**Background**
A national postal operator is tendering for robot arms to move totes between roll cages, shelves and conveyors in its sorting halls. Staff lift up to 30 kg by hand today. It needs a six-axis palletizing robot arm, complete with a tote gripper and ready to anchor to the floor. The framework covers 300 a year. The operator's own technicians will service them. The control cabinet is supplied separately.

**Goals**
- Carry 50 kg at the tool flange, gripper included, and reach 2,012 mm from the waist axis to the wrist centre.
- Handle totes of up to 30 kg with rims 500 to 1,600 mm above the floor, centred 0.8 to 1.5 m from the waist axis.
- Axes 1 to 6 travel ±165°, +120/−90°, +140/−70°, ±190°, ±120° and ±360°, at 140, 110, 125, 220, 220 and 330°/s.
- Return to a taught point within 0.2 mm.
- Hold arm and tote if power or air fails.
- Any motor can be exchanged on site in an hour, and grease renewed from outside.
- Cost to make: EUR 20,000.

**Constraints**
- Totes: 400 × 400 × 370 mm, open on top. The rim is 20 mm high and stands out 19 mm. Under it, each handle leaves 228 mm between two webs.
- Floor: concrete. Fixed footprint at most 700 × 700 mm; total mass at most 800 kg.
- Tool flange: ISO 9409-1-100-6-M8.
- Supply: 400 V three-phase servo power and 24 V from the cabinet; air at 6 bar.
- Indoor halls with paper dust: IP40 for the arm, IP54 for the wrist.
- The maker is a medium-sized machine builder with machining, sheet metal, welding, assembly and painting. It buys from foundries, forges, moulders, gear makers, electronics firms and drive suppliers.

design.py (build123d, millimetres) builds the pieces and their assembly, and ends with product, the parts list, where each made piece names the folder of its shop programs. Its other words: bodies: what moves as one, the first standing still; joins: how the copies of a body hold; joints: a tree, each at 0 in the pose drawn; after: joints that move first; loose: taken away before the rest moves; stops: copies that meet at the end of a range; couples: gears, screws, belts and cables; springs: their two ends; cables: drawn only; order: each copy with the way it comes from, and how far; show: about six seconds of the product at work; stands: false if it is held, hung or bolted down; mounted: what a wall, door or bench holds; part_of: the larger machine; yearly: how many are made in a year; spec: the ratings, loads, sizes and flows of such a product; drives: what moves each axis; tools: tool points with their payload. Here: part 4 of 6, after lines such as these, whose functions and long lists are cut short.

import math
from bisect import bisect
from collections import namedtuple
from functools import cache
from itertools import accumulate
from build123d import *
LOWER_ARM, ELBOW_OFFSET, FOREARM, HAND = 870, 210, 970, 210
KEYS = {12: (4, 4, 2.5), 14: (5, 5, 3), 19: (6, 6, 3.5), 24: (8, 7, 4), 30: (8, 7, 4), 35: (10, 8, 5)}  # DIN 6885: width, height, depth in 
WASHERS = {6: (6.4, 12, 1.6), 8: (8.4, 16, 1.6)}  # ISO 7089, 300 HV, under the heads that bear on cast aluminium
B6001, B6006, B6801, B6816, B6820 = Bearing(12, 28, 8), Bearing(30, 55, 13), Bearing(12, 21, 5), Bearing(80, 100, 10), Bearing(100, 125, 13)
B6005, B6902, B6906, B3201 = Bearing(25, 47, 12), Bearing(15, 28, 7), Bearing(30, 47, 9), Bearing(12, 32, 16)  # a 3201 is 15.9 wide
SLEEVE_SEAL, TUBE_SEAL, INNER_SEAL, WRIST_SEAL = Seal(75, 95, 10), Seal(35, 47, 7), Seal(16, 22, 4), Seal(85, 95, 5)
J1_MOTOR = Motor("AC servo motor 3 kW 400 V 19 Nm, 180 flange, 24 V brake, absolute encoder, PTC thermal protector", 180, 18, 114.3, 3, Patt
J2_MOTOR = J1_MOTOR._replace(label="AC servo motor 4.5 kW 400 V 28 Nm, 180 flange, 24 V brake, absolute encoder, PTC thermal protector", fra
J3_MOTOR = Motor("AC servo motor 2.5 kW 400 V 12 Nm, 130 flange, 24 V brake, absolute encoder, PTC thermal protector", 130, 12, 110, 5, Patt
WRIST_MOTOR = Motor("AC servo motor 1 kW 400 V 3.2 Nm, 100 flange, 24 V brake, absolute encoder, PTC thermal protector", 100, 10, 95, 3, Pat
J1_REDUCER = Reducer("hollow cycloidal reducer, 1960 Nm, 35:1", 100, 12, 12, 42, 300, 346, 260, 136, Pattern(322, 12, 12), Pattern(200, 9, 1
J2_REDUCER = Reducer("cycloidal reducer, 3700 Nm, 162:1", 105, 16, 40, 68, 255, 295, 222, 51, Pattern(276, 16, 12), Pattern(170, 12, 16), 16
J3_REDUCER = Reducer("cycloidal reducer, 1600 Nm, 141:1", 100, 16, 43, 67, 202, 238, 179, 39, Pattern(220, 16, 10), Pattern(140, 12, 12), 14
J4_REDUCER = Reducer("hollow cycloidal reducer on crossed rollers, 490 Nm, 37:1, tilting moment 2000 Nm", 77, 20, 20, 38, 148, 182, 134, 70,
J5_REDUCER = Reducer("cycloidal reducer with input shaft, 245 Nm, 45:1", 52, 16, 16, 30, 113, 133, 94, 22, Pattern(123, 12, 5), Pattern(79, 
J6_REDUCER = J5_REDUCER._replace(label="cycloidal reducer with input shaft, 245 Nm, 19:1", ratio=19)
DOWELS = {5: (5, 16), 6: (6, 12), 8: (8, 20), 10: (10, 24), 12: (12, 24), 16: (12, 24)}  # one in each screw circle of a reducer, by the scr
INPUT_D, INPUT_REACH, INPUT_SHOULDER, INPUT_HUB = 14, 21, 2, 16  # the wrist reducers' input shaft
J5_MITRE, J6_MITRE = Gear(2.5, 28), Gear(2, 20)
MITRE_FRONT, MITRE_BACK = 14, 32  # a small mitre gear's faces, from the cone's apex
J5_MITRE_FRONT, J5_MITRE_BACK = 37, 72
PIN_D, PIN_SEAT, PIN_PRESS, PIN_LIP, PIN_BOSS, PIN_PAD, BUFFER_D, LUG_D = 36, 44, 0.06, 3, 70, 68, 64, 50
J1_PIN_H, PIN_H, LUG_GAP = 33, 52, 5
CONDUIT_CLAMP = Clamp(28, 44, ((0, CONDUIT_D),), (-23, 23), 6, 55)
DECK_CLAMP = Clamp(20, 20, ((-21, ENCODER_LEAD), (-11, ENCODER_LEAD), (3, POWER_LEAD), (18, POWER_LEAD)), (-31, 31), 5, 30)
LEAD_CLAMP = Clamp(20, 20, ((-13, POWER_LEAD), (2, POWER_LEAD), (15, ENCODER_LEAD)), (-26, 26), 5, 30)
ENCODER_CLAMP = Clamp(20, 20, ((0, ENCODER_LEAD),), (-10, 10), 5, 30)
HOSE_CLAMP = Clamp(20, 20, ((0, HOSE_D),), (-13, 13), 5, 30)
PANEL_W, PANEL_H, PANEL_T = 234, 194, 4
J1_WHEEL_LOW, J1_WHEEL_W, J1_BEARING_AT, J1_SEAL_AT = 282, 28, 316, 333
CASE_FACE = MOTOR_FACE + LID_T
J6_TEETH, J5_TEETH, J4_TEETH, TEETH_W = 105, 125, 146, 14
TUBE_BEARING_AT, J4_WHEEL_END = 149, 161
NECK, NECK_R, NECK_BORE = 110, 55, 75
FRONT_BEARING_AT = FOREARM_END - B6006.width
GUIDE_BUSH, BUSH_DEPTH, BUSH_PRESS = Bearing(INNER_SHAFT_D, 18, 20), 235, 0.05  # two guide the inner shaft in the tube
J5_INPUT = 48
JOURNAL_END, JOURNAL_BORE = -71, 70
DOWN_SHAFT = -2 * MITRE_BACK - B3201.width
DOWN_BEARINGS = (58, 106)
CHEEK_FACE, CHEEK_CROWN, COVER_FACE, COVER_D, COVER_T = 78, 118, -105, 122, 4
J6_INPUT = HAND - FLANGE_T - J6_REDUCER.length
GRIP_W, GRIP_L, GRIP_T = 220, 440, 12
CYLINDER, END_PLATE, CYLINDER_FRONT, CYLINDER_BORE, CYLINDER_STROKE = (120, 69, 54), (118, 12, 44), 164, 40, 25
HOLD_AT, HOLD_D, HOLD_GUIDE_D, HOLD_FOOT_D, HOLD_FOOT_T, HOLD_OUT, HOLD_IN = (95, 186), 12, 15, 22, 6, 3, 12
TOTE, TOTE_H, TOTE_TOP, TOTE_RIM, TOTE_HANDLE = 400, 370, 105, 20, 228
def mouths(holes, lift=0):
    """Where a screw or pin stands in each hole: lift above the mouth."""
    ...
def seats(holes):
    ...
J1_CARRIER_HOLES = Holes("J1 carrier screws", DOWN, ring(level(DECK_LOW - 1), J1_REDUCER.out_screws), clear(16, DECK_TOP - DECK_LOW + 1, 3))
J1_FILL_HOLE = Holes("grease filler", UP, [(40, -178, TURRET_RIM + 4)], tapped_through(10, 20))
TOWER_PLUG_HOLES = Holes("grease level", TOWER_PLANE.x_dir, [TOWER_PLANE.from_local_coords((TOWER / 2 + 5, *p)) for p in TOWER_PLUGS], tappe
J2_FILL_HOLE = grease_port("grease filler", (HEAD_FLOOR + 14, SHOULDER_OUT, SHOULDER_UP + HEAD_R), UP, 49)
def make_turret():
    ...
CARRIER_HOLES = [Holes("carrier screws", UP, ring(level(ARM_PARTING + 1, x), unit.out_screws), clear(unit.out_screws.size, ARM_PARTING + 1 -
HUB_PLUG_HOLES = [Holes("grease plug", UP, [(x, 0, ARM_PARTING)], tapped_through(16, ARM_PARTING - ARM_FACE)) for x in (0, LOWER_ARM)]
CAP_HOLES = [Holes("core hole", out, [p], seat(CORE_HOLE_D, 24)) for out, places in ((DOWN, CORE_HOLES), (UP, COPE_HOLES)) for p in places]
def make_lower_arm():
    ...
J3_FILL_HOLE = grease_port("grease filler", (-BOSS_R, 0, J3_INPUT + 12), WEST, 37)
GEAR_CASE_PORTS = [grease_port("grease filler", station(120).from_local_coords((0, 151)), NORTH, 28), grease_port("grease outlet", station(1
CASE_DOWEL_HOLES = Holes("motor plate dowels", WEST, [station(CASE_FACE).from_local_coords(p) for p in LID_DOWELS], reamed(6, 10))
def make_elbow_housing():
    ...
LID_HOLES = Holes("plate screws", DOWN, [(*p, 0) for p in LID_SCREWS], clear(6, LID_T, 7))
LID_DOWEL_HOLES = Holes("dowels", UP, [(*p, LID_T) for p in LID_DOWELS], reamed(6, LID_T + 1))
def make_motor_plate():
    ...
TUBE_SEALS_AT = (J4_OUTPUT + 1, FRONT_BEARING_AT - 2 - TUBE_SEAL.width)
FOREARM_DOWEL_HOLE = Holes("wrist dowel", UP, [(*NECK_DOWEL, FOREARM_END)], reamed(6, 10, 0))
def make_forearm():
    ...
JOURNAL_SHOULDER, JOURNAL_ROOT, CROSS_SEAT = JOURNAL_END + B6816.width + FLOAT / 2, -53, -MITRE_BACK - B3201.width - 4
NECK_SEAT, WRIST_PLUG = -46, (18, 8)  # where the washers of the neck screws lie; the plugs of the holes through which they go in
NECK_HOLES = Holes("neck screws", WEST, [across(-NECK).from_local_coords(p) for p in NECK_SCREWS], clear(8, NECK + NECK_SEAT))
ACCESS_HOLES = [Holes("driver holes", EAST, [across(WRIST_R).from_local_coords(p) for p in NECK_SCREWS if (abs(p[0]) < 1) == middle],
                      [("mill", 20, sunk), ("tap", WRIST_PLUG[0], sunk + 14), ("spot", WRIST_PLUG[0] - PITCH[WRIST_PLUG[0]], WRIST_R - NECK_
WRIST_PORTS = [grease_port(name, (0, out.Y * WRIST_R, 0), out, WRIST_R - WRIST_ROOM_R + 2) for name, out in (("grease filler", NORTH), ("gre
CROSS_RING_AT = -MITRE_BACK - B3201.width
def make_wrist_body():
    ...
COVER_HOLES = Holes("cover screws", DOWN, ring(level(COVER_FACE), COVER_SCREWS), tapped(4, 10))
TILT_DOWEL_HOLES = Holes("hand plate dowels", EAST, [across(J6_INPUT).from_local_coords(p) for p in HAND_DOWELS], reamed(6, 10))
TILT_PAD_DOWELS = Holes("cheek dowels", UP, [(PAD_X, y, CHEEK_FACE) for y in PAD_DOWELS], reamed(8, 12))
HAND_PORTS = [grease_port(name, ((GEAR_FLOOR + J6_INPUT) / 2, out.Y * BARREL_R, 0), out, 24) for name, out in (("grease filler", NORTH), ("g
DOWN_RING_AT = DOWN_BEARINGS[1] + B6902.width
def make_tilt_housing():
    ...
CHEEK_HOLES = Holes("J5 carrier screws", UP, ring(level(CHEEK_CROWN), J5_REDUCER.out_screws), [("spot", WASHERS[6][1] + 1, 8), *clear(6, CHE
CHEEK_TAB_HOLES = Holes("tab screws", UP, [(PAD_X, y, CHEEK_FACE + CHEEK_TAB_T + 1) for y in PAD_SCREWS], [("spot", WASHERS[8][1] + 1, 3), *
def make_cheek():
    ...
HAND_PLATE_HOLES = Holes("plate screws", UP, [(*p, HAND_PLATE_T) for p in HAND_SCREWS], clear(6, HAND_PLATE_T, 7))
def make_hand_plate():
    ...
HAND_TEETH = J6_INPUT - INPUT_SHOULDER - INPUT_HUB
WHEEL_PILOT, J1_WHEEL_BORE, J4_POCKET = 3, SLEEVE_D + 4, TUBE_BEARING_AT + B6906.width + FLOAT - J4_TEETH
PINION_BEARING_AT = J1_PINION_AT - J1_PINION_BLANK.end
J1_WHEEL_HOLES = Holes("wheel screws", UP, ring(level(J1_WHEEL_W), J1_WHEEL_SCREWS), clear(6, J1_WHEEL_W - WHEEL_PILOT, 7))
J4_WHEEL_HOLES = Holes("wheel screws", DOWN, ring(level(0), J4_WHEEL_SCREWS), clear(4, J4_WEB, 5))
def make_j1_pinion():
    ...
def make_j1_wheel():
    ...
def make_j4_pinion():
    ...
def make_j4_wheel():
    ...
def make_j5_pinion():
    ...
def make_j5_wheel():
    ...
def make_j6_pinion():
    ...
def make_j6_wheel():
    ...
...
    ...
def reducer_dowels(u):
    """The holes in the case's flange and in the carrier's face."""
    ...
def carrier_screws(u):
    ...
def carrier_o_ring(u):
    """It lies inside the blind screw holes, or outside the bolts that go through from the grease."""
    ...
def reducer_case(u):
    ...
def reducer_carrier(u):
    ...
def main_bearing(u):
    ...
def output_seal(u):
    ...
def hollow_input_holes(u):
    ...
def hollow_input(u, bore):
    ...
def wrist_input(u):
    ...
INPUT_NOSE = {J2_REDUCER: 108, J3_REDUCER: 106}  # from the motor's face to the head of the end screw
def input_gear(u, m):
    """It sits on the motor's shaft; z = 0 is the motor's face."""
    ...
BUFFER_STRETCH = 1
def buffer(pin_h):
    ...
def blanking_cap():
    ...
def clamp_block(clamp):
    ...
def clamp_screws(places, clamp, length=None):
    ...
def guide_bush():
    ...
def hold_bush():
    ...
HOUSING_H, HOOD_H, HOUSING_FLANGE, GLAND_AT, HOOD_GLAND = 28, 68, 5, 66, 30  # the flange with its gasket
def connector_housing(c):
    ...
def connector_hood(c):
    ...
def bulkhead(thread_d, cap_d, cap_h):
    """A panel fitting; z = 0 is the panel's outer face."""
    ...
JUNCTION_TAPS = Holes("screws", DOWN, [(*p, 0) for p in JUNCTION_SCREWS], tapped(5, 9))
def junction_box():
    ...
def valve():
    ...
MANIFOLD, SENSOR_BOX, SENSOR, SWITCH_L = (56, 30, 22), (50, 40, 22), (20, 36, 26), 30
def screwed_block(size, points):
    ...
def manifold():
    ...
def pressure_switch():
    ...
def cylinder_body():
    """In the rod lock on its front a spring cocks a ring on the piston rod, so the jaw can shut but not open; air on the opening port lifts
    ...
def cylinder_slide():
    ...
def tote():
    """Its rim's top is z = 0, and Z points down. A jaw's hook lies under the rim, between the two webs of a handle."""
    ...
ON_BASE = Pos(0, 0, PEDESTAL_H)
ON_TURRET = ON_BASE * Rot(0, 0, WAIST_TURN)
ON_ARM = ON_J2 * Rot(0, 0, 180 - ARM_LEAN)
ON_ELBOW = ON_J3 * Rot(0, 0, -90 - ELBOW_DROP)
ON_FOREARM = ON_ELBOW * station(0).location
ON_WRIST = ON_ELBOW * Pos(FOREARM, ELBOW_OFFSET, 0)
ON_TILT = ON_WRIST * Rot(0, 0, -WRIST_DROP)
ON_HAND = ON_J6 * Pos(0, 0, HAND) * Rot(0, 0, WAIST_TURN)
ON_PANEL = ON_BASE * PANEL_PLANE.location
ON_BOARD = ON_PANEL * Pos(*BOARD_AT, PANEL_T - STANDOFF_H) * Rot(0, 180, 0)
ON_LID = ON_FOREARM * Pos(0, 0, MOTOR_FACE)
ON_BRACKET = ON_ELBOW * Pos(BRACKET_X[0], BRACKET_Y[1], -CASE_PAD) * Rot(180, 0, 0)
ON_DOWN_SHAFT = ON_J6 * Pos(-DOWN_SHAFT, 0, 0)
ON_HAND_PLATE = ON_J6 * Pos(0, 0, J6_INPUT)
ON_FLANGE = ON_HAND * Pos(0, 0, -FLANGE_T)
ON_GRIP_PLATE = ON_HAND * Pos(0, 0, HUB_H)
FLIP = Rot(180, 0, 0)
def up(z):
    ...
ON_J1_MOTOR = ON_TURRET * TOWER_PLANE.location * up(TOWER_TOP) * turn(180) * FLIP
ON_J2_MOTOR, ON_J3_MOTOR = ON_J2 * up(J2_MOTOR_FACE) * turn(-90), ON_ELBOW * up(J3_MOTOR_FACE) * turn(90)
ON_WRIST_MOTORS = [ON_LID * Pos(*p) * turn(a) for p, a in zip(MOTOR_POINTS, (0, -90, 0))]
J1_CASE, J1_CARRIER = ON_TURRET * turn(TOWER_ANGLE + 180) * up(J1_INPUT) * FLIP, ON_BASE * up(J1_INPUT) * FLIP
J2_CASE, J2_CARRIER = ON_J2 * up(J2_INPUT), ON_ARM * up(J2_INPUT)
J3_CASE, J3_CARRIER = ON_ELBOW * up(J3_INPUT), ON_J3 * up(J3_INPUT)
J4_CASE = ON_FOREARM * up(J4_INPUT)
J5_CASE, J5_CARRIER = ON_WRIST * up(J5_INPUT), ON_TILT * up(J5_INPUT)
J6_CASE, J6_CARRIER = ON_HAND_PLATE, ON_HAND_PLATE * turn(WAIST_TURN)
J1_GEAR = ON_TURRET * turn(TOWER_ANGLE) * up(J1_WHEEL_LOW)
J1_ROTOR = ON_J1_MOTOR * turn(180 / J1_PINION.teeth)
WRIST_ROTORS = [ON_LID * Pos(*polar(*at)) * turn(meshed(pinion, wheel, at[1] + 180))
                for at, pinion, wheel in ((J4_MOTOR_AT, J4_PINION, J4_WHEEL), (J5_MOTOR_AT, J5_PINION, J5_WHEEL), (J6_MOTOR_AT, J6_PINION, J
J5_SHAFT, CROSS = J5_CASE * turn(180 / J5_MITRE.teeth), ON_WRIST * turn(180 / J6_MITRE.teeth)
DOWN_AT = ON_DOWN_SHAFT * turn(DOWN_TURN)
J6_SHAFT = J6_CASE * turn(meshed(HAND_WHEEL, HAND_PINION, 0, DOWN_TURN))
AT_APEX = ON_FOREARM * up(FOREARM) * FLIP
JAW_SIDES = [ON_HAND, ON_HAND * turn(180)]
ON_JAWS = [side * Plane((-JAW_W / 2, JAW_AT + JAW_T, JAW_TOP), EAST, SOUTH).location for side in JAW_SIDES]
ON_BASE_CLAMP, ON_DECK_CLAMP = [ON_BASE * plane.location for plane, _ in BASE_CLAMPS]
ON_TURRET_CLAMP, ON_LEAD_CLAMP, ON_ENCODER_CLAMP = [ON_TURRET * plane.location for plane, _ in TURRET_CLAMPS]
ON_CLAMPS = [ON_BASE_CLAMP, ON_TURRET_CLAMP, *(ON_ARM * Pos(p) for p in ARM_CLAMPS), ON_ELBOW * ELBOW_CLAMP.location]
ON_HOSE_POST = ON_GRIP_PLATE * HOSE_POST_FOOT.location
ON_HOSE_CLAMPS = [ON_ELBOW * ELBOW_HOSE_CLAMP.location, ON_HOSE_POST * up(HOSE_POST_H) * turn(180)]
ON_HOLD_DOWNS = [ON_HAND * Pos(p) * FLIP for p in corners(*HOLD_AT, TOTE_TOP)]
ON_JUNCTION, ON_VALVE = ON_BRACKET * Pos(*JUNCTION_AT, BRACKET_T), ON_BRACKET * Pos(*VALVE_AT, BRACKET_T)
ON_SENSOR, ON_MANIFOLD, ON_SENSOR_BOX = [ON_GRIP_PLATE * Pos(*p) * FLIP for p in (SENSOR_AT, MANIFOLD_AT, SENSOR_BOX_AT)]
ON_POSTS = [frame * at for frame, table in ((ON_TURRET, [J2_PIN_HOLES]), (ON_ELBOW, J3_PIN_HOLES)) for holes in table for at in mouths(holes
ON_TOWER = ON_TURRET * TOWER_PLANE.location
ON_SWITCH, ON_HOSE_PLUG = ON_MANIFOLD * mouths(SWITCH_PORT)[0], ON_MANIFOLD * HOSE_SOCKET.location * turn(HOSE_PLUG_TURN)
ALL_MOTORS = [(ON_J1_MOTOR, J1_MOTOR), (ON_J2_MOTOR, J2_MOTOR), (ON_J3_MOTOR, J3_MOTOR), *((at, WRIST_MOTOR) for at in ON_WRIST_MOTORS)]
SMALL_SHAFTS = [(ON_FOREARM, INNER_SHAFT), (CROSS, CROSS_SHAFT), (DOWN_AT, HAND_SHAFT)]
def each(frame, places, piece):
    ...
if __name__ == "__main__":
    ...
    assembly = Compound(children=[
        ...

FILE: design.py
        ON_PANEL * Pos(*POWER_CONNECTOR.at, PANEL_T) * connector_housing(POWER_CONNECTOR),  # Power connector housing-1
        ON_PANEL * Pos(*POWER_CONNECTOR.at, PANEL_T) * connector_hood(POWER_CONNECTOR),  # Power connector hood-1
        *each(ON_PANEL, mouths(CONNECTOR_HOLES, HOUSING_FLANGE), cap_screw(4, 8)),  # Connector screw
        ON_PANEL * Pos(*SOCKET_AT, PANEL_T) * bulkhead(SOCKET_THREAD, 48, 26),  # User socket-1
        ON_PANEL * Pos(*SOCKET_AT, -6) * hexagon(SOCKET_THREAD, 41, 6),  # Socket nut-1
        ON_PANEL * Pos(*AIR_INLET, PANEL_T) * bulkhead(AIR_THREAD, 24, 20),  # Air inlet-1
        ON_PANEL * Pos(*AIR_INLET, -5) * hexagon(AIR_THREAD, 22, 5),  # Air inlet nut-1
        ON_PANEL * Pos(*DRAIN_OUTLET, PANEL_T) * bulkhead(AIR_THREAD, 24, 20),  # Drain plug-1
        ON_PANEL * Pos(*DRAIN_OUTLET, -5) * hexagon(AIR_THREAD, 22, 5),  # Drain plug nut-1
        *each(ON_PANEL, [at * FLIP for at in mouths(STANDOFF_HOLES)], washer(3, 4.2, STANDOFF_H)),  # Standoff
        ON_BOARD * make_battery_board(),  # Battery board-1
        *each(ON_BOARD, [Pos(x, y, BOARD[2]) for x, y, _ in BOARD_SCREWS], cap_screw(3, 6)),  # Board screw

        J1_CASE * reducer_case(J1_REDUCER),  # J1 reducer case-1
        J1_CARRIER * reducer_carrier(J1_REDUCER),  # J1 carrier-1
        *each(J1_CASE, map(up, reducer_sizes(J1_REDUCER)[1]), main_bearing(J1_REDUCER)),  # J1 main bearing
        J1_CASE * up(J1_REDUCER.length - 8) * FLIP * output_seal(J1_REDUCER),  # J1 output seal-1
        J1_CASE * hollow_input(J1_REDUCER, J1_WHEEL_BORE),  # J1 input gear-1
        J1_CASE * up(J1_REDUCER.seat - J1_REDUCER.pilot / 2) * o_ring(*case_o_ring(J1_REDUCER)),  # J1 case O-ring-1
        J1_CARRIER * up(J1_REDUCER.length - 0.9) * o_ring(*carrier_o_ring(J1_REDUCER)),  # J1 carrier O-ring-1
        clocking_pin(J1_CASE, reducer_dowels(J1_REDUCER)[0]),  # J1 case dowel-1
        clocking_pin(J1_CARRIER, reducer_dowels(J1_REDUCER)[1]),  # J1 carrier dowel-1
        *each(J1_CASE, mouths(case_screws(J1_REDUCER)), cap_screw(12, 50)),  # J1 case screw
        *each(ON_BASE, seats(J1_CARRIER_HOLES), cap_screw(16, 45)),  # J1 carrier screw
        J1_GEAR * make_j1_wheel(),  # J1 wheel-1
        *each(J1_GEAR, seats(J1_WHEEL_HOLES), cap_screw(6, 30)),  # J1 wheel screw
        ON_TURRET * up(J1_BEARING_AT) * inner_ring(B6820),  # Centre bearing inner ring-1
        ON_TURRET * up(J1_BEARING_AT) * outer_ring(B6820),  # Centre bearing outer ring-1
        ON_TURRET * up(J1_SEAL_AT + SLEEVE_SEAL.width) * FLIP * lip_seal(*SLEEVE_SEAL),  # Sleeve seal-1
        ON_TURRET * make_turret(),  # Turret-1
        ON_TURRET * mouths(J1_FILL_HOLE)[0] * set_screw(10, 10),  # J1 filler plug-1
        *each(ON_TURRET, mouths(TOWER_PLUG_HOLES, -1), set_screw(16, 12)),  # J1 level plug
        ON_J1_MOTOR * motor_frame(J1_MOTOR),  # J1 motor-1
        ON_J1_MOTOR * motor_stator(J1_MOTOR),  # J1 stator-1
        J1_ROTOR * motor_rotor(J1_MOTOR),  # J1 rotor-1
        *each(ON_J1_MOTOR, map(up, motor_bearings(J1_MOTOR)), motor_bearing(J1_MOTOR)),  # J1 motor bearing
        ON_J1_MOTOR * motor_brake(J1_MOTOR),  # J1 brake-1
        ON_J1_MOTOR * motor_encoder(J1_MOTOR),  # J1 encoder-1
        *each(ON_J1_MOTOR, mouths(motor_screws(J1_MOTOR)), cap_screw(12, 35)),  # J1 motor screw
        ON_J1_MOTOR * up(-0.6) * o_ring(*motor_o_ring(J1_MOTOR)),  # J1 motor O-ring-1
        J1_ROTOR * up(J1_MOTOR.shoulder) * make_j1_pinion(),  # J1 pinion-1
        J1_ROTOR * up(J1_MOTOR.reach + 1) * washer(13.5, 40, 4),  # J1 pinion washer-1
        J1_ROTOR * up(J1_MOTOR.reach + 5) * cap_screw(12, 25),  # J1 pinion screw-1
        ON_TOWER * make_pinion_stud(),  # Pinion stud-1
        ON_TOWER * up(PINION_BEARING_AT) * inner_ring(B6005),  # Pinion bearing inner ring-1
        ON_TOWER * up(PINION_BEARING_AT) * outer_ring(B6005),  # Pinion bearing outer ring-1

        J2_CASE * reducer_case(J2_REDUCER),  # J2 reducer case-1
        J2_CARRIER * reducer_carrier(J2_REDUCER),  # J2 carrier-1
        *each(J2_CASE, map(up, reducer_sizes(J2_REDUCER)[1]), main_bearing(J2_REDUCER)),  # J2 main bearing
        J2_CASE * up(J2_REDUCER.length - 8) * FLIP * output_seal(J2_REDUCER),  # J2 output seal-1
        ON_J2_MOTOR * input_gear(J2_REDUCER, J2_MOTOR),  # J2 input gear-1
        J2_CASE * up(J2_REDUCER.seat - J2_REDUCER.pilot / 2) * o_ring(*case_o_ring(J2_REDUCER)),  # J2 case O-ring-1
        J2_CARRIER * up(J2_REDUCER.length - 0.9) * o_ring(*carrier_o_ring(J2_REDUCER)),  # J2 carrier O-ring-1
        clocking_pin(J2_CASE, reducer_dowels(J2_REDUCER)[0]),  # J2 case dowel-1
        clocking_pin(J2_CARRIER, reducer_dowels(J2_REDUCER)[1]),  # J2 carrier dowel-1
        *each(J2_CASE, mouths(case_screws(J2_REDUCER)), cap_screw(12, 50)),  # J2 case screw
        ON_J2_MOTOR * motor_frame(J2_MOTOR),  # J2 motor-1
        ON_J2_MOTOR * motor_stator(J2_MOTOR),  # J2 stator-1
        ON_J2_MOTOR * motor_rotor(J2_MOTOR),  # J2 rotor-1
        *each(ON_J2_MOTOR, map(up, motor_bearings(J2_MOTOR)), motor_bearing(J2_MOTOR)),  # J2 motor bearing
        ON_J2_MOTOR * motor_brake(J2_MOTOR),  # J2 brake-1
        ON_J2_MOTOR * motor_encoder(J2_MOTOR),  # J2 encoder-1
        *each(ON_J2_MOTOR, mouths(motor_screws(J2_MOTOR)), cap_screw(12, 30)),  # J2 motor screw
        ON_J2_MOTOR * up(-0.6) * o_ring(*motor_o_ring(J2_MOTOR)),  # J2 motor O-ring-1
        ON_J2_MOTOR * up(INPUT_NOSE[J2_REDUCER]) * cap_screw(12, 50),  # J2 input screw-1
        ON_TURRET * mouths(J2_FILL_HOLE, -1)[0] * set_screw(10, 10),  # J2 filler plug-1
        *each(Location(), ON_POSTS, make_stop_post()),  # Stop post
        *each(Location(), ON_POSTS, buffer(PIN_H)),  # Buffer
        ON_ARM * make_lower_arm(),  # Lower arm-1
        *each(ON_ARM, seats(CARRIER_HOLES[0]), cap_screw(16, 55)),  # J2 carrier screw
        *each(ON_ARM, seats(CARRIER_HOLES[1]), cap_screw(12, 45)),  # J3 carrier screw
        *each(ON_ARM, [mouths(h)[0] for h in HUB_PLUG_HOLES], set_screw(16, 12)),  # Hub plug
        *each(ON_ARM, [mouths(h)[0] for h in CAP_HOLES], blanking_cap()),  # Core hole cap
        *each(Location(), ON_CLAMPS, clamp_block(CONDUIT_CLAMP)),  # Conduit clamp
        *clamp_screws(ON_CLAMPS, CONDUIT_CLAMP),  # Clamp screw
        ON_DECK_CLAMP * clamp_block(DECK_CLAMP),  # Base lead clamp-1
        ON_LEAD_CLAMP * clamp_block(LEAD_CLAMP),  # Turret lead clamp-1
        ON_ENCODER_CLAMP * clamp_block(ENCODER_CLAMP),  # Single lead clamp-1
        *clamp_screws([ON_DECK_CLAMP], DECK_CLAMP) + clamp_screws([ON_LEAD_CLAMP], LEAD_CLAMP) + clamp_screws([ON_ENCODER_CLAMP], ENCODER_CLAMP),  # Lead clamp screw

        J3_CASE * reducer_case(J3_REDUCER),  # J3 reducer case-1
        J3_CARRIER * reducer_carrier(J3_REDUCER),  # J3 carrier-1
        *each(J3_CASE, map(up, reducer_sizes(J3_REDUCER)[1]), main_bearing(J3_REDUCER)),  # J3 main bearing
        J3_CASE * up(J3_REDUCER.length - 8) * FLIP * output_seal(J3_REDUCER),  # J3 output seal-1
        ON_J3_MOTOR * input_gear(J3_REDUCER, J3_MOTOR),  # J3 input gear-1
        J3_CASE * up(J3_REDUCER.seat - J3_REDUCER.pilot / 2) * o_ring(*case_o_ring(J3_REDUCER)),  # J3 case O-ring-1
        J3_CARRIER * up(J3_REDUCER.length - 0.9) * o_ring(*carrier_o_ring(J3_REDUCER)),  # J3 carrier O-ring-1
        clocking_pin(J3_CASE, reducer_dowels(J3_REDUCER)[0]),  # J3 case dowel-1
        clocking_pin(J3_CARRIER, reducer_dowels(J3_REDUCER)[1]),  # J3 carrier dowel-1
        *each(J3_CASE, mouths(case_screws(J3_REDUCER)), cap_screw(10, 40)),  # J3 case screw
        ON_J3_MOTOR * motor_frame(J3_MOTOR),  # J3 motor-1
        ON_J3_MOTOR * motor_stator(J3_MOTOR),  # J3 stator-1
        ON_J3_MOTOR * motor_rotor(J3_MOTOR),  # J3 rotor-1
        *each(ON_J3_MOTOR, map(up, motor_bearings(J3_MOTOR)), motor_bearing(J3_MOTOR)),  # J3 motor bearing
        ON_J3_MOTOR * motor_brake(J3_MOTOR),  # J3 brake-1
        ON_J3_MOTOR * motor_encoder(J3_MOTOR),  # J3 encoder-1
        *each(ON_J3_MOTOR, mouths(motor_screws(J3_MOTOR)), cap_screw(8, 25)),  # J3 motor screw
        ON_J3_MOTOR * up(-0.6) * o_ring(*motor_o_ring(J3_MOTOR)),  # J3 motor O-ring-1
        ON_J3_MOTOR * up(INPUT_NOSE[J3_REDUCER]) * cap_screw(8, 70),  # J3 input screw-1
        ON_ELBOW * make_elbow_housing(),  # Elbow housing-1
        ON_ELBOW * mouths(J3_FILL_HOLE, -2)[0] * set_screw(10, 10),  # J3 filler plug-1
        ON_LID * make_motor_plate(),  # Motor plate-1
        *each(ON_LID, seats(LID_HOLES), cap_screw(6, 20)),  # Motor plate screw
        ON_LID * mouths(LID_DOWEL_HOLES, -11)[0] * dowel(6, 20),  # Motor plate dowel-1
        clocking_pin(ON_ELBOW, CASE_DOWEL_HOLES),  # Motor plate diamond pin-1
        *[frame * mouths(h, -1.5)[0] * set_screw(10, 10) for frame, table in ((ON_ELBOW, GEAR_CASE_PORTS), (ON_TILT, HAND_PORTS), (ON_WRIST, WRIST_PORTS)) for h in table],  # Gear case plug
        *each(Location(), ON_WRIST_MOTORS, motor_frame(WRIST_MOTOR)),  # Wrist motor
        *each(Location(), ON_WRIST_MOTORS, motor_stator(WRIST_MOTOR)),  # Wrist stator
        *each(Location(), WRIST_ROTORS, motor_rotor(WRIST_MOTOR)),  # Wrist rotor
        *[at * up(z) * motor_bearing(WRIST_MOTOR) for at in ON_WRIST_MOTORS for z in motor_bearings(WRIST_MOTOR)],  # Wrist motor bearing
        *each(Location(), ON_WRIST_MOTORS, motor_brake(WRIST_MOTOR)),  # Wrist brake
        *each(Location(), ON_WRIST_MOTORS, motor_encoder(WRIST_MOTOR)),  # Wrist encoder
        *[at * p * cap_screw(8, 25) for at in ON_WRIST_MOTORS for p in mouths(motor_screws(WRIST_MOTOR))],  # Wrist motor screw
        WRIST_ROTORS[0] * up(WRIST_MOTOR.shoulder) * make_j4_pinion(),  # J4 pinion-1
        WRIST_ROTORS[1] * up(WRIST_MOTOR.shoulder) * make_j5_pinion(),  # J5 pinion-1
        WRIST_ROTORS[2] * up(WRIST_MOTOR.shoulder) * make_j6_pinion(),  # J6 pinion-1
        *[at * up(WRIST_MOTOR.reach + 1) * washer(6.6, 24, 2) for at in WRIST_ROTORS],  # Pinion washer
        *[at * up(WRIST_MOTOR.reach + 3) * cap_screw(6, 16) for at in WRIST_ROTORS],  # Pinion screw
        ON_J1_MOTOR * sockets(J1_MOTOR)[0].location * angled_plug(POWER_SOCKET),  # J1 power plug-1
        ON_J2_MOTOR * sockets(J2_MOTOR)[0].location * plug(J2_MOTOR.socket),  # J2 power plug-1
        *[at * sockets(m)[0].location * plug(POWER_SOCKET) for at, m in ALL_MOTORS[2:]],  # Power plug
        ON_J1_MOTOR * sockets(J1_MOTOR)[1].location * angled_plug(SIGNAL_SOCKET),  # J1 encoder plug-1
        *[at * sockets(m)[1].location * plug(SIGNAL_SOCKET) for at, m in ALL_MOTORS[1:]],  # Encoder plug
        ON_BRACKET * make_valve_bracket(),  # Valve bracket-1
        *each(ON_BRACKET, mouths(BRACKET_CUT_HOLES), cap_screw(6, 12)),  # Bracket screw
        ON_JUNCTION * junction_box(),  # Junction box-1
        *each(ON_BRACKET, mouths(JUNCTION_HOLES), cap_screw(5, 10)),  # Junction box screw
        ON_VALVE * valve(),  # Gripper valve-1
        *each(ON_BRACKET, mouths(VALVE_HOLES, VALVE[2]), cap_screw(4, 35)),  # Valve screw

        J4_CASE * reducer_case(J4_REDUCER),  # J4 reducer case-1
        J4_CASE * reducer_carrier(J4_REDUCER),  # J4 carrier-1
        *each(J4_CASE, map(up, reducer_sizes(J4_REDUCER)[1]), main_bearing(J4_REDUCER)),  # J4 main bearing
        J4_CASE * up(J4_REDUCER.length - 8) * FLIP * output_seal(J4_REDUCER),  # J4 output seal-1
        J4_CASE * hollow_input(J4_REDUCER, 42),  # J4 input gear-1
        J4_CASE * up(J4_REDUCER.seat - J4_REDUCER.pilot / 2) * o_ring(*case_o_ring(J4_REDUCER)),  # J4 case O-ring-1
        J4_CASE * up(J4_REDUCER.length - 0.9) * o_ring(*carrier_o_ring(J4_REDUCER)),  # J4 carrier O-ring-1
        clocking_pin(J4_CASE, reducer_dowels(J4_REDUCER)[0]),  # J4 case dowel-1
        clocking_pin(J4_CASE, reducer_dowels(J4_REDUCER)[1]),  # J4 carrier dowel-1
        *each(J4_CASE, mouths(case_screws(J4_REDUCER)), cap_screw(8, 30)),  # J4 case screw
        *each(J4_CASE, mouths(carrier_screws(J4_REDUCER)), cap_screw(8, 100)),  # J4 carrier screw
        ON_FOREARM * up(J4_TEETH) * make_j4_wheel(),  # J4 wheel-1
        *each(ON_FOREARM * up(J4_TEETH), seats(J4_WHEEL_HOLES), cap_screw(4, 20)),  # J4 wheel screw
        ON_FOREARM * make_forearm(),  # Forearm-1
        *each(ON_FOREARM, [up(TUBE_SEALS_AT[0] + TUBE_SEAL.width) * FLIP, up(TUBE_SEALS_AT[1])], lip_seal(*TUBE_SEAL)),  # Tube seal
        ON_FOREARM * make_tube_shaft(),  # Tube shaft-1
        *each(ON_FOREARM, [up(BUSH_STEPS[0] - GUIDE_BUSH.width), up(BUSH_STEPS[1])], guide_bush()),  # Guide bush
        ON_FOREARM * up(TUBE_BEARING_AT) * inner_ring(B6906),  # Tube rear bearing inner ring-1
        ON_FOREARM * up(TUBE_BEARING_AT) * outer_ring(B6906),  # Tube rear bearing outer ring-1
        ON_FOREARM * up(FRONT_BEARING_AT) * inner_ring(B6006),  # Tube front bearing inner ring-1

        ON_FOREARM * up(FRONT_BEARING_AT) * outer_ring(B6006),  # Tube front bearing outer ring-1
        ON_FOREARM * up(SPACER_AT + 0.05) * bore_ring(55),  # Tube bearing circlip-1
        ON_FOREARM * up(J5_TEETH) * make_j5_wheel(),  # J5 wheel-1
        ON_FOREARM * up(TUBE_SHAFT.keys[0][1]) * key(30, 18),  # J5 wheel key-1
        ON_FOREARM * up(TUBE_SHAFT.keys[1][1]) * key(30, 25),  # J5 mitre key-1
        ON_FOREARM * up(SPACER_AT) * make_mitre_spacer(),  # Mitre spacer-1
        ON_FOREARM * up(FOREARM - J5_MITRE_BACK - SHIM_T) * washer(30.1, 42, SHIM_T),  # Tube shim-1
        AT_APEX * mitre_gear(J5_MITRE, 11, 30, 46, J5_MITRE_FRONT, J5_MITRE_BACK),  # J5 mitre pinion-1
        *each(ON_FOREARM, [up(z + RING_PLAY / 2) for _, z in TUBE_SHAFT.grooves], shaft_ring(30)),  # Tube circlip
        ON_FOREARM * make_inner_shaft(),  # Inner shaft-1
        ON_FOREARM * up(TUBE_START + INNER_SEAL.width) * FLIP * lip_seal(*INNER_SEAL),  # Inner shaft seal-1
        ON_FOREARM * up(CASE_FACE - B6001.width) * inner_ring(B6001),  # Inner rear bearing inner ring-1
        ON_FOREARM * up(CASE_FACE - B6001.width) * outer_ring(B6001),  # Inner rear bearing outer ring-1
        ON_FOREARM * up(NOSE_BEARING_AT) * inner_ring(B6801),  # Inner front bearing inner ring-1
        ON_FOREARM * up(NOSE_BEARING_AT) * ball_set(B6801),  # Inner front bearing balls-1
        ON_FOREARM * up(NOSE_BEARING_AT) * open_ring(B6801),  # Inner front bearing outer ring-1
        ON_FOREARM * up(CASE_FACE) * make_j6_wheel(),  # J6 wheel-1
        *each(Location(), [ON_FOREARM * up(TUBE_END), DOWN_AT * up(MITRE_BACK)], washer(12.1, 18, SHIM_T)),  # Mitre shim
        *each(Location(), [AT_APEX, CROSS * FLIP, CROSS * up(DOWN_SHAFT), DOWN_AT], mitre_gear(J6_MITRE, 8, 12, 24, MITRE_FRONT, MITRE_BACK)),  # J6 mitre gear
        *[at * up(z) * key(12, 14) for at, shaft in SMALL_SHAFTS for _, z, _ in shaft.keys],  # Small key
        *[at * up(z + RING_PLAY / 2) * shaft_ring(12) for at, shaft in SMALL_SHAFTS for _, z in shaft.grooves],  # Small circlip

        ON_WRIST * make_wrist_body(),  # Wrist body-1
        *each(ON_WRIST, [at * FLIP for at in mouths(NECK_HOLES, -NECK - NECK_SEAT)], washer(*WASHERS[8])),  # Neck washer
        *each(ON_WRIST, [at * FLIP for at in mouths(NECK_HOLES, -NECK - NECK_SEAT - WASHERS[8][2])], cap_screw(8, 90)),  # Neck screw
        ON_FOREARM * mouths(FOREARM_DOWEL_HOLE, -10)[0] * dowel(6, 20),  # Neck dowel-1
        *each(ON_WRIST, [at for h in ACCESS_HOLES for at in seats(h)], set_screw(*WRIST_PLUG)),  # Wrist plug
        CROSS * make_cross_shaft(),  # Cross shaft-1
        ON_WRIST * up(CROSS_RING_AT) * inner_ring(B3201),  # Cross bearing inner ring-1
        ON_WRIST * up(CROSS_RING_AT) * outer_ring(B3201),  # Cross bearing outer ring-1
        ON_WRIST * up(CROSS_RING_AT - 1.25) * bore_ring(32),  # Cross bearing circlip-1
        J5_CASE * reducer_case(J5_REDUCER),  # J5 reducer case-1
        J5_CARRIER * reducer_carrier(J5_REDUCER),  # J5 carrier-1
        *each(J5_CASE, map(up, reducer_sizes(J5_REDUCER)[1]), main_bearing(J5_REDUCER)),  # J5 main bearing
        J5_CASE * up(J5_REDUCER.length - 8) * FLIP * output_seal(J5_REDUCER),  # J5 output seal-1
        J5_SHAFT * wrist_input(J5_REDUCER),  # J5 input gear-1
        J5_CASE * up(J5_REDUCER.seat - J5_REDUCER.pilot / 2) * o_ring(*case_o_ring(J5_REDUCER)),  # J5 case O-ring-1
        J5_CARRIER * up(J5_REDUCER.length - 0.9) * o_ring(*carrier_o_ring(J5_REDUCER)),  # J5 carrier O-ring-1
        clocking_pin(J5_CASE, reducer_dowels(J5_REDUCER)[0]),  # J5 case dowel-1
        clocking_pin(J5_CARRIER, reducer_dowels(J5_REDUCER)[1]),  # J5 carrier dowel-1
        *each(J5_CASE, mouths(case_screws(J5_REDUCER)), cap_screw(5, 25)),  # J5 case screw
        J5_SHAFT * up(-J5_INPUT) * mitre_gear(J5_MITRE, 11, INPUT_D, 40, J5_INPUT - INPUT_SHOULDER - INPUT_HUB, J5_INPUT - INPUT_SHOULDER),  # J5 mitre wheel-1
        *[at * up(-INPUT_SHOULDER - INPUT_HUB - 1 - RING_PLAY / 2) * shaft_ring(INPUT_D) for at in (J5_SHAFT, J6_SHAFT)],  # Input circlip
        ON_TILT * make_tilt_housing(),  # Tilt housing-1
        ON_WRIST * up(JOURNAL_END) * inner_ring(B6816),  # Support bearing inner ring-1
        ON_WRIST * up(JOURNAL_END) * outer_ring(B6816),  # Support bearing outer ring-1
        ON_TILT * up(JOURNAL_SHOULDER + WRIST_SEAL.width) * FLIP * lip_seal(*WRIST_SEAL),  # Support seal-1
        ON_TILT * up(COVER_FACE - COVER_T) * make_wrist_cover(),  # Wrist cover-1
        ON_TILT * up(COVER_FACE - COVER_T + (COVER_GROOVE.start + COVER_GROOVE.end) / 2) * o_ring(*COVER_RING),  # Cover O-ring-1
        *each(ON_TILT, mouths(COVER_HOLES, COVER_T), cap_screw(4, 12)),  # Cover screw
        ON_TILT * make_cheek(),  # Cheek-1
        *each(ON_TILT, seats(CHEEK_HOLES), washer(*WASHERS[6])),  # J5 carrier washer
        *each(ON_TILT, [at * up(WASHERS[6][2]) for at in seats(CHEEK_HOLES)], cap_screw(6, 20)),  # J5 carrier screw
        *each(ON_TILT, seats(CHEEK_TAB_HOLES), washer(*WASHERS[8])),  # Cheek washer
        *each(ON_TILT, [at * up(WASHERS[8][2]) for at in seats(CHEEK_TAB_HOLES)], cap_screw(8, 30)),  # Cheek screw
        ON_TILT * mouths(TILT_PAD_DOWELS, -12)[0] * dowel(8, 24),  # Cheek dowel-1
        clocking_pin(ON_TILT, TILT_PAD_DOWELS),  # Cheek diamond pin-1

        DOWN_AT * make_hand_shaft(),  # Hand shaft-1
        *each(ON_DOWN_SHAFT, map(up, DOWN_BEARINGS), inner_ring(B6902)),  # Hand shaft bearing inner ring
        *each(ON_DOWN_SHAFT, map(up, DOWN_BEARINGS), outer_ring(B6902)),  # Hand shaft bearing outer ring
        ON_DOWN_SHAFT * up(DOWN_RING_AT + 0.05) * bore_ring(28),  # Hand bearing circlip-1
        DOWN_AT * up(DOWN_RING_AT) * make_hand_pinion(),  # Hand pinion-1
        J6_SHAFT * up(HAND_TEETH - J6_INPUT) * make_hand_wheel(),  # Hand wheel-1
        ON_HAND_PLATE * make_hand_plate(),  # Hand plate-1
        *each(ON_HAND_PLATE, seats(HAND_PLATE_HOLES), cap_screw(6, 20)),  # Hand plate screw
        ON_TILT * mouths(TILT_DOWEL_HOLES, -10)[0] * dowel(6, 20),  # Hand plate dowel-1
        clocking_pin(ON_TILT, TILT_DOWEL_HOLES),  # Hand plate diamond pin-1
        J6_CASE * reducer_case(J6_REDUCER),  # J6 reducer case-1
        J6_CARRIER * reducer_carrier(J6_REDUCER),  # J6 carrier-1
        *each(J6_CASE, map(up, reducer_sizes(J6_REDUCER)[1]), main_bearing(J6_REDUCER)),  # J6 main bearing
        J6_CASE * up(J6_REDUCER.length - 8) * FLIP * output_seal(J6_REDUCER),  # J6 output seal-1
        J6_SHAFT * wrist_input(J6_REDUCER),  # J6 input gear-1
        J6_CASE * up(J6_REDUCER.seat - J6_REDUCER.pilot / 2) * o_ring(*case_o_ring(J6_REDUCER)),  # J6 case O-ring-1
        J6_CARRIER * up(J6_REDUCER.length - 0.9) * o_ring(*carrier_o_ring(J6_REDUCER)),  # J6 carrier O-ring-1
        clocking_pin(J6_CASE, reducer_dowels(J6_REDUCER)[0]),  # J6 case dowel-1
        clocking_pin(J6_CARRIER, reducer_dowels(J6_REDUCER)[1]),  # J6 carrier dowel-1
        *each(J6_CASE, mouths(case_screws(J6_REDUCER)), cap_screw(5, 25)),  # J6 case screw
        ON_FLANGE * make_tool_flange(),  # Tool flange-1
        *each(ON_FLANGE, seats(FLANGE_CARRIER_HOLES), cap_screw(6, 20)),  # J6 carrier screw

        clocking_pin(ON_FLANGE, FLANGE_PIN_HOLE),  # Tool pin-1
        ON_HAND * make_gripper_hub(),  # Gripper hub-1
        ON_GRIP_PLATE * make_gripper_plate(),  # Gripper plate-1
        *each(ON_GRIP_PLATE, mouths(GRIP_CUT_HOLES[0]), cap_screw(8, 45)),  # Tool screw
        *each(Location(), JAW_SIDES, cylinder_body()),  # Cylinder body
        *each(Location(), JAW_SIDES, cylinder_slide()),  # Cylinder slide
        *each(ON_GRIP_PLATE, mouths(GRIP_CYLINDER_HOLES), cap_screw(8, 25)),  # Cylinder screw
        *each(Location(), ON_JAWS, make_jaw()),  # Jaw
        *[at * p * cap_screw(8, 16) for at in ON_JAWS for p in mouths(JAW_HOLES)],  # Jaw screw
        *each(Location(), [at * Pos(p) for at in ON_JAWS for p in BLOCK_PLACES], make_rim_block()),  # Rim block
        *[at * p * cap_screw(5, 12) for at in ON_JAWS for p in mouths(JAW_BLOCK_HOLES)],  # Rim block screw
        *each(Location(), ON_HOLD_DOWNS, make_hold_down_pin()),  # Hold-down pin
        *[at * up(HOLD_BUSH_AT) * hold_bush() for at in ON_HOLD_DOWNS],  # Hold-down bush
        *[at * up(HOLD_FOOT_T) * make_hold_down_spring() for at in ON_HOLD_DOWNS],  # Hold-down spring
        *[at * up(HOLD_RING_AT) * shaft_ring(HOLD_D) for at in ON_HOLD_DOWNS],  # Hold-down circlip
        ON_SENSOR * screwed_block(SENSOR, [(0, -SENSOR_SCREWS), (0, SENSOR_SCREWS)]),  # Tote sensor-1
        *each(ON_GRIP_PLATE, mouths(GRIP_SENSOR_HOLES, SENSOR[2]), cap_screw(4, 35)),  # Sensor screw
        ON_MANIFOLD * manifold(),  # Manifold-1
        ON_SWITCH * pressure_switch(),  # Pressure switch-1
        ON_HOSE_PLUG * angled_plug(POWER_SOCKET),  # Hose plug-1
        ON_HOSE_POST * make_hose_post(),  # Hose post-1
        *each(Location(), ON_HOSE_CLAMPS, clamp_block(HOSE_CLAMP)),  # Hose clamp
        *clamp_screws(ON_HOSE_CLAMPS[:1], HOSE_CLAMP),  # Hose clamp screw
        *clamp_screws(ON_HOSE_CLAMPS[1:], HOSE_CLAMP, HOSE_CLAMP.height + HOSE_POST_H + GRIP_T),  # Hose post screw
        ON_SENSOR_BOX * screwed_block(SENSOR_BOX, [(-BLOCK_SCREWS, 0), (BLOCK_SCREWS, 0)]),  # Sensor box-1
        *each(ON_GRIP_PLATE, mouths(GRIP_BLOCK_HOLES, MANIFOLD[2]), cap_screw(4, 30)),  # Block screw
        ON_HAND * up(TOTE_TOP) * tote(),  # Tote-1
    ])


# ================================================================ the product
STEEL, SHAFT_STEEL, GEAR_STEEL = "mild steel S235", "steel C45", "case-hardening steel 16MnCr5"
IRON, CAST_ALUMINIUM, ALUMINIUM = "ductile iron", "aluminium A356", "aluminium 6061-T6"
FLANGE_STEEL, STAINLESS, SHEET_ALUMINIUM = "alloy steel 42CrMo4", "stainless steel 304", "aluminium 5052-H32"
TURNING_STAINLESS, SPRING_STEEL = "stainless steel 303", "spring steel"
ORANGE, WHITE, BLACK, GREY, BLACKENED = "#dc4e1c paint", "#e2e6e4 paint", "#1b1b1b paint", "#7b7f80 paint", "blackened steel"
YELLOW_ZINC = "#dcbc8c steel"
GUIDED_CYLINDER = f"guided air cylinder, bore {CYLINDER_BORE}, stroke {CYLINDER_STROKE}, with reed switches and a spring-applied one-way rod lock, 1000 N"


def made(folder, material, finish):
    return {"folder": folder, "material": material, "finish": finish}


def bought(name, **more):
    return {"bought": name, **more}


def motor_part(m, part):
    share, finish, threads = {
        "frame": (0.25, BLACK, [thread(True, m.socket, (at := sockets(m)[0]).origin, at.offset(-SOCKET_H).origin, 1)]),
        "stator": (0.38, "copper", []), "rotor": (0.17, "steel", threads_of(shaft_end(m))), "bearing": (0.015, "steel", []), "brake": (0.13, "zinc steel", []),
        "encoder": (0.04, BLACK, [thread(True, SIGNAL_SOCKET, (at := sockets(m)[1]).origin, at.offset(-SOCKET_H).origin, 1)])}[part]
    return bought(m.label, finish=finish, grams=round(1000 * m.kg * share), threads=threads)


def reducer_part(u, part):
    tapped_carrier = threads_of(carrier_screws(u)) if u != J4_REDUCER else []
    tapped_input = threads_of(hollow_input_holes(u)) if u in (J1_REDUCER, J4_REDUCER) else []
    gear = 0.16 if tapped_input else 0.025
    share, finish, threads = {"case": (0.34, ORANGE, []), "carrier": (0.598 - gear, "steel", tapped_carrier), "bearing": (0.03, "steel", []), "seal": (0.002, "black rubber", []), "input": (gear, "steel", tapped_input)}[part]
    return bought(u.label, finish=finish, material="rubber FKM" if part == "seal" else "alloy steel 42CrMo4", grams=round(1000 * u.kg * share), threads=threads)


def bearing_part(name):
    return bought(name, material="bearing steel 100Cr6", finish="steel")


def o_ring_part(bore, cord):
    return bought(f"ORING {bore}x{cord}", material="rubber NBR")


def key_part(d, length):
    return bought(f"parallel key DIN 6885 A {KEYS[d][0]}x{KEYS[d][1]}x{length}", material=SHAFT_STEEL, finish="steel")


def circlip_part(standard):
    return bought(f"circlip {standard}", material="spring steel", finish=BLACKENED, flexible=True)


def mitre_part(gear, bore):
    return bought(f"case-hardened mitre gear, module {gear.module}, {gear.teeth} teeth, keyed bore {bore}", material=GEAR_STEEL, finish="steel")


def spiral_ring_part(d):
    return circlip_part(f"without lugs (spiral ring) for the DIN 472 groove of a {d} bore")


def seal_part(seal):
    return bought(f"lip seal {seal.bore} x {seal.outside} x {seal.width}", material="rubber FKM", finish="brown rubber")


def diamond_part(d, length):
    return bought(f"hardened diamond locating pin {d} x {length}, straight, shank p6", material="tool steel O1", finish="steel")


def dowel_part(screws):
    return diamond_part(*DOWELS[screws.size])


def washer_part(size):
    return bought("hardened washer ISO 7089, 300 HV, {} x {} x {}".format(*WASHERS[size]), material=SHAFT_STEEL, finish=BLACKENED)


def clamp_part(what, clamp):
    return bought(f"two-part {what} clamp for {' + '.join(str(d) for _, d in clamp.bores)}", material="PA6", finish="black plastic")


def buffer_part(pin_h):
    return bought(f"polyurethane buffer sleeve {PIN_D - BUFFER_STRETCH} x {BUFFER_D} x {pin_h - PIN_LIP}", material="TPU", finish="black rubber")


def plug_part(d, shape, poles):
    return bought(f"{shape} keyed round plug M{d}, {poles}", finish="#3a3a3a paint", grams=round(d * d / 5), threads=[thread(False, d, (0, 0, -PLUG_GRIP), (0, 0, 0), 1)])


def bulkhead_part(what):
    return bought(f"bulkhead push-in {what}", finish="nickel", grams=35, threads=[thread(True, AIR_THREAD, (0, 0, 0), (0, 0, -16), 1.5)])


POWER_POLES, ENCODER_POLES = "8-pole power, brake and PTC", "12-pole encoder"
LOCK_NUT = bought("lock nut M16x1.5", material="brass C360", threads=[thread(False, AIR_THREAD, (0, 0, 0), (0, 0, 5), 1.5)])
HOLD_DOWNS = [f"hold-down {k + 1}" for k in range(len(ON_HOLD_DOWNS))]
# Each piece: the body of each of its copies, and what it is.
PARTS = {
    "Floor plate": (["ground"], made("floor_plate", STEEL, "#b4b6ae paint")),
    "Column": (["ground"], made("column", STEEL, WHITE)),
    "Rib": (["ground"] * 4, made("rib", STEEL, WHITE)),
    "Top plate": (["ground"], made("top_plate", STEEL, WHITE)),
    "Anchor bolt": (["ground"] * 8, bought("bonded concrete anchor bolt M20 x 240 with nut and washer", material=STEEL, finish="zinc steel", hosted=True)),
    "Base dowel": (["ground"], bought("ISO2338 16x40")),
    "Base diamond pin": (["ground"], bought("hardened diamond locating pin 16 x 40 with a shank of 12", material="tool steel O1", finish="steel")),
    "Base": (["ground"], made("base", IRON, ORANGE)),
    "Base bolt": (["ground"] * 8, bought("ISO4762 M20x70")),
    "Base nut": (["ground"] * 8, bought("ISO4032 M20", finish=BLACKENED)),
    "Cable sleeve": (["ground"], made("cable_sleeve", STEEL, BLACKENED)),
    "Drain fitting": (["ground"], bought("swivel elbow fitting M10 for 8 mm grease tube", finish="nickel", grams=30, threads=[thread(True, 10, (0, 0, 0), (0, 0, -8))])),
    "Sleeve grommet": (["ground"] * 2, bought("open rubber grommet for a 64 hole", material="rubber NBR", finish="black rubber")),
    "J1 stop post": (["ground", "turret"], made("j1_stop_post", STEEL, YELLOW_ZINC)),
    "J1 buffer": (["turret"], buffer_part(J1_PIN_H)),
    "J1 stop screw": (["ground", "turret"], bought("ISO4026 M10x16")),
    "Earth washer": (["ground"], bought("serrated lock washer DIN 6798 A 6.4", material="spring steel", finish="zinc steel")),
    "Earth lug": (["ground"], bought("ring terminal M6 for 6 mm2", material="copper", finish="nickel")),
    "Earth screw": (["ground"], bought("ISO4762 M6x12")),
    "Rating plate": (["ground"], made("rating_plate", SHEET_ALUMINIUM, "#8b8790 paint")),
    "Connector panel": (["ground"], made("connector_panel", STEEL, BLACK)),
    "Panel screw": (["ground"] * 8, bought("ISO4762 M6x12")),
    "Connector housing": (["ground"], bought(SIGNAL_CONNECTOR.label, finish=GREY, grams=260)),
    "Connector hood": (["ground"], bought(SIGNAL_CONNECTOR.label, finish=GREY, grams=380)),
    "Power connector housing": (["ground"], bought(POWER_CONNECTOR.label, finish=GREY, grams=420)),
    "Power connector hood": (["ground"], bought(POWER_CONNECTOR.label, finish=GREY, grams=560)),
    "Connector screw": (["ground"] * 8, bought("ISO4762 M4x8")),
    "User socket": (["ground"], bought("round 19-pole panel socket M32 with dust cap", finish="aluminium", grams=90, threads=[thread(True, SOCKET_THREAD, (0, 0, 0), (0, 0, -16), 1.5)])),
    "Socket nut": (["ground"], bought("lock nut M32x1.5", material="brass C360", threads=[thread(False, SOCKET_THREAD, (0, 0, 0), (0, 0, 6), 1.5)])),
    "Air inlet": (["ground"], bulkhead_part("air fitting M16 with a side outlet for 8 mm tube")),
    "Air inlet nut": (["ground"], LOCK_NUT),
    "Drain plug": (["ground"], bulkhead_part("grease fitting M16 for 8 mm tube, with blanking plug")),
    "Drain plug nut": (["ground"], LOCK_NUT),
    "Standoff": (["ground"] * 4, bought("STANDOFF M3x10")),
    "Battery board": (["ground"], made("battery_board", "FR4", "green plastic")),
    "Board screw": (["ground"] * 4, bought("ISO4762 M3x6")),
    "J1 reducer case": (["turret"], reducer_part(J1_REDUCER, "case")),
    "J1 carrier": (["ground"], reducer_part(J1_REDUCER, "carrier")),
    "J1 main bearing": (["turret"] * 2, reducer_part(J1_REDUCER, "bearing")),
    "J1 output seal": (["turret"], reducer_part(J1_REDUCER, "seal")),
    "J1 input gear": (["J1 gear"], reducer_part(J1_REDUCER, "input")),
    "J1 case O-ring": (["turret"], o_ring_part(*case_o_ring(J1_REDUCER))),
    "J1 carrier O-ring": (["ground"], o_ring_part(*carrier_o_ring(J1_REDUCER))),
    "J1 case dowel": (["turret"], dowel_part(J1_REDUCER.case_screws)),
    "J1 carrier dowel": (["ground"], dowel_part(J1_REDUCER.out_screws)),
    "J1 case screw": (["turret"] * 12, bought("ISO4762 M12x50")),
    "J1 carrier screw": (["ground"] * 9, bought("ISO4762 M16x45")),
    "J1 wheel": (["J1 gear"], made("j1_wheel", GEAR_STEEL, "steel")),
    "J1 wheel screw": (["J1 gear"] * 6, bought("ISO4762 M6x30")),
    "Centre bearing inner ring": (["J1 gear"], bearing_part("ball bearing 6820, 100 x 125 x 13")),
    "Centre bearing outer ring": (["turret"], bearing_part("ball bearing 6820, 100 x 125 x 13")),
    "Sleeve seal": (["turret"], seal_part(SLEEVE_SEAL)),
    "Turret": (["turret"], made("turret", IRON, ORANGE)),
    "J1 filler plug": (["turret"], bought("ISO4026 M10x10")),
    "J1 level plug": (["turret"] * 2, bought("ISO4026 M16x12")),
    "J1 motor": (["turret"], motor_part(J1_MOTOR, "frame")),
    "J1 stator": (["turret"], motor_part(J1_MOTOR, "stator")),
    "J1 rotor": (["J1 rotor"], motor_part(J1_MOTOR, "rotor")),
    "J1 motor bearing": (["turret"] * 2, motor_part(J1_MOTOR, "bearing")),
    "J1 brake": (["turret"], motor_part(J1_MOTOR, "brake")),
    "J1 encoder": (["turret"], motor_part(J1_MOTOR, "encoder")),
    "J1 motor screw": (["turret"] * 4, bought("ISO4762 M12x35")),
    "J1 motor O-ring": (["turret"], o_ring_part(*motor_o_ring(J1_MOTOR))),
    "J1 pinion": (["J1 rotor"], made("j1_pinion", GEAR_STEEL, "steel")),
    "J1 pinion washer": (["J1 rotor"], bought("shaft end washer 13.5 x 40 x 4", material=STEEL)),
    "J1 pinion screw": (["J1 rotor"], bought("ISO4762 M12x25")),
    "Pinion stud": (["turret"], made("pinion_stud", FLANGE_STEEL, "steel")),
    "Pinion bearing inner ring": (["turret"], bearing_part("ball bearing 6005, 25 x 47 x 12")),
    "Pinion bearing outer ring": (["J1 rotor"], bearing_part("ball bearing 6005, 25 x 47 x 12")),
    "J2 reducer case": (["turret"], reducer_part(J2_REDUCER, "case")),
    "J2 carrier": (["lower arm"], reducer_part(J2_REDUCER, "carrier")),
    "J2 main bearing": (["turret"] * 2, reducer_part(J2_REDUCER, "bearing")),
    "J2 output seal": (["turret"], reducer_part(J2_REDUCER, "seal")),
    "J2 input gear": (["J2 rotor"], reducer_part(J2_REDUCER, "input")),
    "J2 case O-ring": (["turret"], o_ring_part(*case_o_ring(J2_REDUCER))),
    "J2 carrier O-ring": (["lower arm"], o_ring_part(*carrier_o_ring(J2_REDUCER))),
    "J2 case dowel": (["turret"], dowel_part(J2_REDUCER.case_screws)),
    "J2 carrier dowel": (["lower arm"], dowel_part(J2_REDUCER.out_screws)),
    "J2 case screw": (["turret"] * 16, bought("ISO4762 M12x50")),
    "J2 motor": (["turret"], motor_part(J2_MOTOR, "frame")),
    "J2 stator": (["turret"], motor_part(J2_MOTOR, "stator")),
    "J2 rotor": (["J2 rotor"], motor_part(J2_MOTOR, "rotor")),
    "J2 motor bearing": (["turret"] * 2, motor_part(J2_MOTOR, "bearing")),
    "J2 brake": (["turret"], motor_part(J2_MOTOR, "brake")),
    "J2 encoder": (["turret"], motor_part(J2_MOTOR, "encoder")),
    "J2 motor screw": (["turret"] * 4, bought("ISO4762 M12x30")),
    "J2 motor O-ring": (["turret"], o_ring_part(*motor_o_ring(J2_MOTOR))),
    "J2 input screw": (["J2 rotor"], bought("ISO4762 M12x50")),
    "J2 filler plug": (["turret"], bought("ISO4026 M10x10")),
    "Stop post": (["turret", "turret", "elbow", "elbow"], made("stop_post", STEEL, YELLOW_ZINC)),
    "Buffer": (["turret", "turret", "elbow", "elbow"], buffer_part(PIN_H)),
    "Lower arm": (["lower arm"], made("lower_arm", IRON, ORANGE)),
    "J2 carrier screw": (["lower arm"] * 12, bought("ISO4762 M16x55")),
    "J3 carrier screw": (["lower arm"] * 12, bought("ISO4762 M12x45")),
    "Hub plug": (["lower arm"] * 2, bought("ISO4026 M16x12")),
    "Core hole cap": (["lower arm"] * 4, bought("rubber blanking cap for a 64 hole", material="rubber NBR", finish="black rubber")),
    "Conduit clamp": (["ground", "turret", "lower arm", "lower arm", "elbow"], clamp_part("conduit", CONDUIT_CLAMP)),
    "Clamp screw": (["ground"] * 2 + ["turret"] * 2 + ["lower arm"] * 4 + ["elbow"] * 2, bought("ISO4762 M6x55")),
    "Base lead clamp": (["ground"], clamp_part("cable", DECK_CLAMP)),
    "Turret lead clamp": (["turret"], clamp_part("cable", LEAD_CLAMP)),
    "Single lead clamp": (["turret"], clamp_part("cable", ENCODER_CLAMP)),
    "Lead clamp screw": (["ground"] * 2 + ["turret"] * 4, bought("ISO4762 M5x30")),
    "J3 reducer case": (["elbow"], reducer_part(J3_REDUCER, "case")),
    "J3 carrier": (["lower arm"], reducer_part(J3_REDUCER, "carrier")),
    "J3 main bearing": (["elbow"] * 2, reducer_part(J3_REDUCER, "bearing")),
    "J3 output seal": (["elbow"], reducer_part(J3_REDUCER, "seal")),
    "J3 input gear": (["J3 rotor"], reducer_part(J3_REDUCER, "input")),
    "J3 case O-ring": (["elbow"], o_ring_part(*case_o_ring(J3_REDUCER))),
    "J3 carrier O-ring": (["lower arm"], o_ring_part(*carrier_o_ring(J3_REDUCER))),
    "J3 case dowel": (["elbow"], dowel_part(J3_REDUCER.case_screws)),
    "J3 carrier dowel": (["lower arm"], dowel_part(J3_REDUCER.out_screws)),
    "J3 case screw": (["elbow"] * 16, bought("ISO4762 M10x40")),
    "J3 motor": (["elbow"], motor_part(J3_MOTOR, "frame")),
    "J3 stator": (["elbow"], motor_part(J3_MOTOR, "stator")),
    "J3 rotor": (["J3 rotor"], motor_part(J3_MOTOR, "rotor")),
    "J3 motor bearing": (["elbow"] * 2, motor_part(J3_MOTOR, "bearing")),
    "J3 brake": (["elbow"], motor_part(J3_MOTOR, "brake")),
    "J3 encoder": (["elbow"], motor_part(J3_MOTOR, "encoder")),
    "J3 motor screw": (["elbow"] * 4, bought("ISO4762 M8x25")),
    "J3 motor O-ring": (["elbow"], o_ring_part(*motor_o_ring(J3_MOTOR))),
    "J3 input screw": (["J3 rotor"], bought("ISO4762 M8x70")),
    "Elbow housing": (["elbow"], made("elbow_housing", IRON, ORANGE)),
    "J3 filler plug": (["elbow"], bought("ISO4026 M10x10")),
    "Motor plate": (["elbow"], made("motor_plate", ALUMINIUM, ORANGE)),
    "Motor plate screw": (["elbow"] * 8, bought("ISO4762 M6x20")),
    "Motor plate dowel": (["elbow"], bought("ISO2338 6x20")),
    "Motor plate diamond pin": (["elbow"], diamond_part(6, 20)),
    "Gear case plug": (["elbow", "elbow", "tilt", "tilt", "forearm", "forearm"], bought("ISO4026 M10x10")),
    "Wrist motor": (["elbow"] * 3, motor_part(WRIST_MOTOR, "frame")),
    "Wrist stator": (["elbow"] * 3, motor_part(WRIST_MOTOR, "stator")),
    "Wrist rotor": (["J4 rotor", "J5 rotor", "J6 rotor"], motor_part(WRIST_MOTOR, "rotor")),
    "Wrist motor bearing": (["elbow", "elbow", "J5 motor balls", "J5 motor balls", "J6 front balls", "J6 rear balls"], motor_part(WRIST_MOTOR, "bearing")),
    "Wrist brake": (["elbow"] * 3, motor_part(WRIST_MOTOR, "brake")),
    "Wrist encoder": (["elbow"] * 3, motor_part(WRIST_MOTOR, "encoder")),
    "Wrist motor screw": (["elbow"] * 12, bought("ISO4762 M8x25")),
    "J4 pinion": (["J4 rotor"], made("j4_pinion", GEAR_STEEL, "steel")),
    "J5 pinion": (["J5 rotor"], made("j5_pinion", GEAR_STEEL, "steel")),

    "J6 pinion": (["J6 rotor"], made("j6_pinion", GEAR_STEEL, "steel")),
    "Pinion washer": (["J4 rotor", "J5 rotor", "J6 rotor"], bought("large washer 6.6 x 24 x 2", material=STEEL)),
    "Pinion screw": (["J4 rotor", "J5 rotor", "J6 rotor"], bought("ISO4762 M6x16")),
    "J1 power plug": (["turret"], plug_part(POWER_SOCKET, "angled", f"{POWER_POLES}, 30 A")),
    "J2 power plug": (["turret"], plug_part(J2_MOTOR.socket, "straight", f"{POWER_POLES}, 70 A")),
    "Power plug": (["elbow"] * 4, plug_part(POWER_SOCKET, "straight", f"{POWER_POLES}, 30 A")),
    "J1 encoder plug": (["turret"], plug_part(SIGNAL_SOCKET, "angled", ENCODER_POLES)),
    "Encoder plug": (["turret"] + ["elbow"] * 4, plug_part(SIGNAL_SOCKET, "straight", ENCODER_POLES)),
    "Valve bracket": (["elbow"], made("valve_bracket", STEEL, BLACK)),
    "Bracket screw": (["elbow"] * 4, bought("ISO4762 M6x12")),
    "Junction box": (["elbow"], bought("junction box 140 x 116 x 58 with four 8-pole plug pairs 600 V 23 A, four 6-pole plug pairs, 14 terminals, a 19-pole user outlet, glands and tube fittings",
                                       finish="#2a2826 plastic", grams=850, threads=threads_of(JUNCTION_TAPS))),
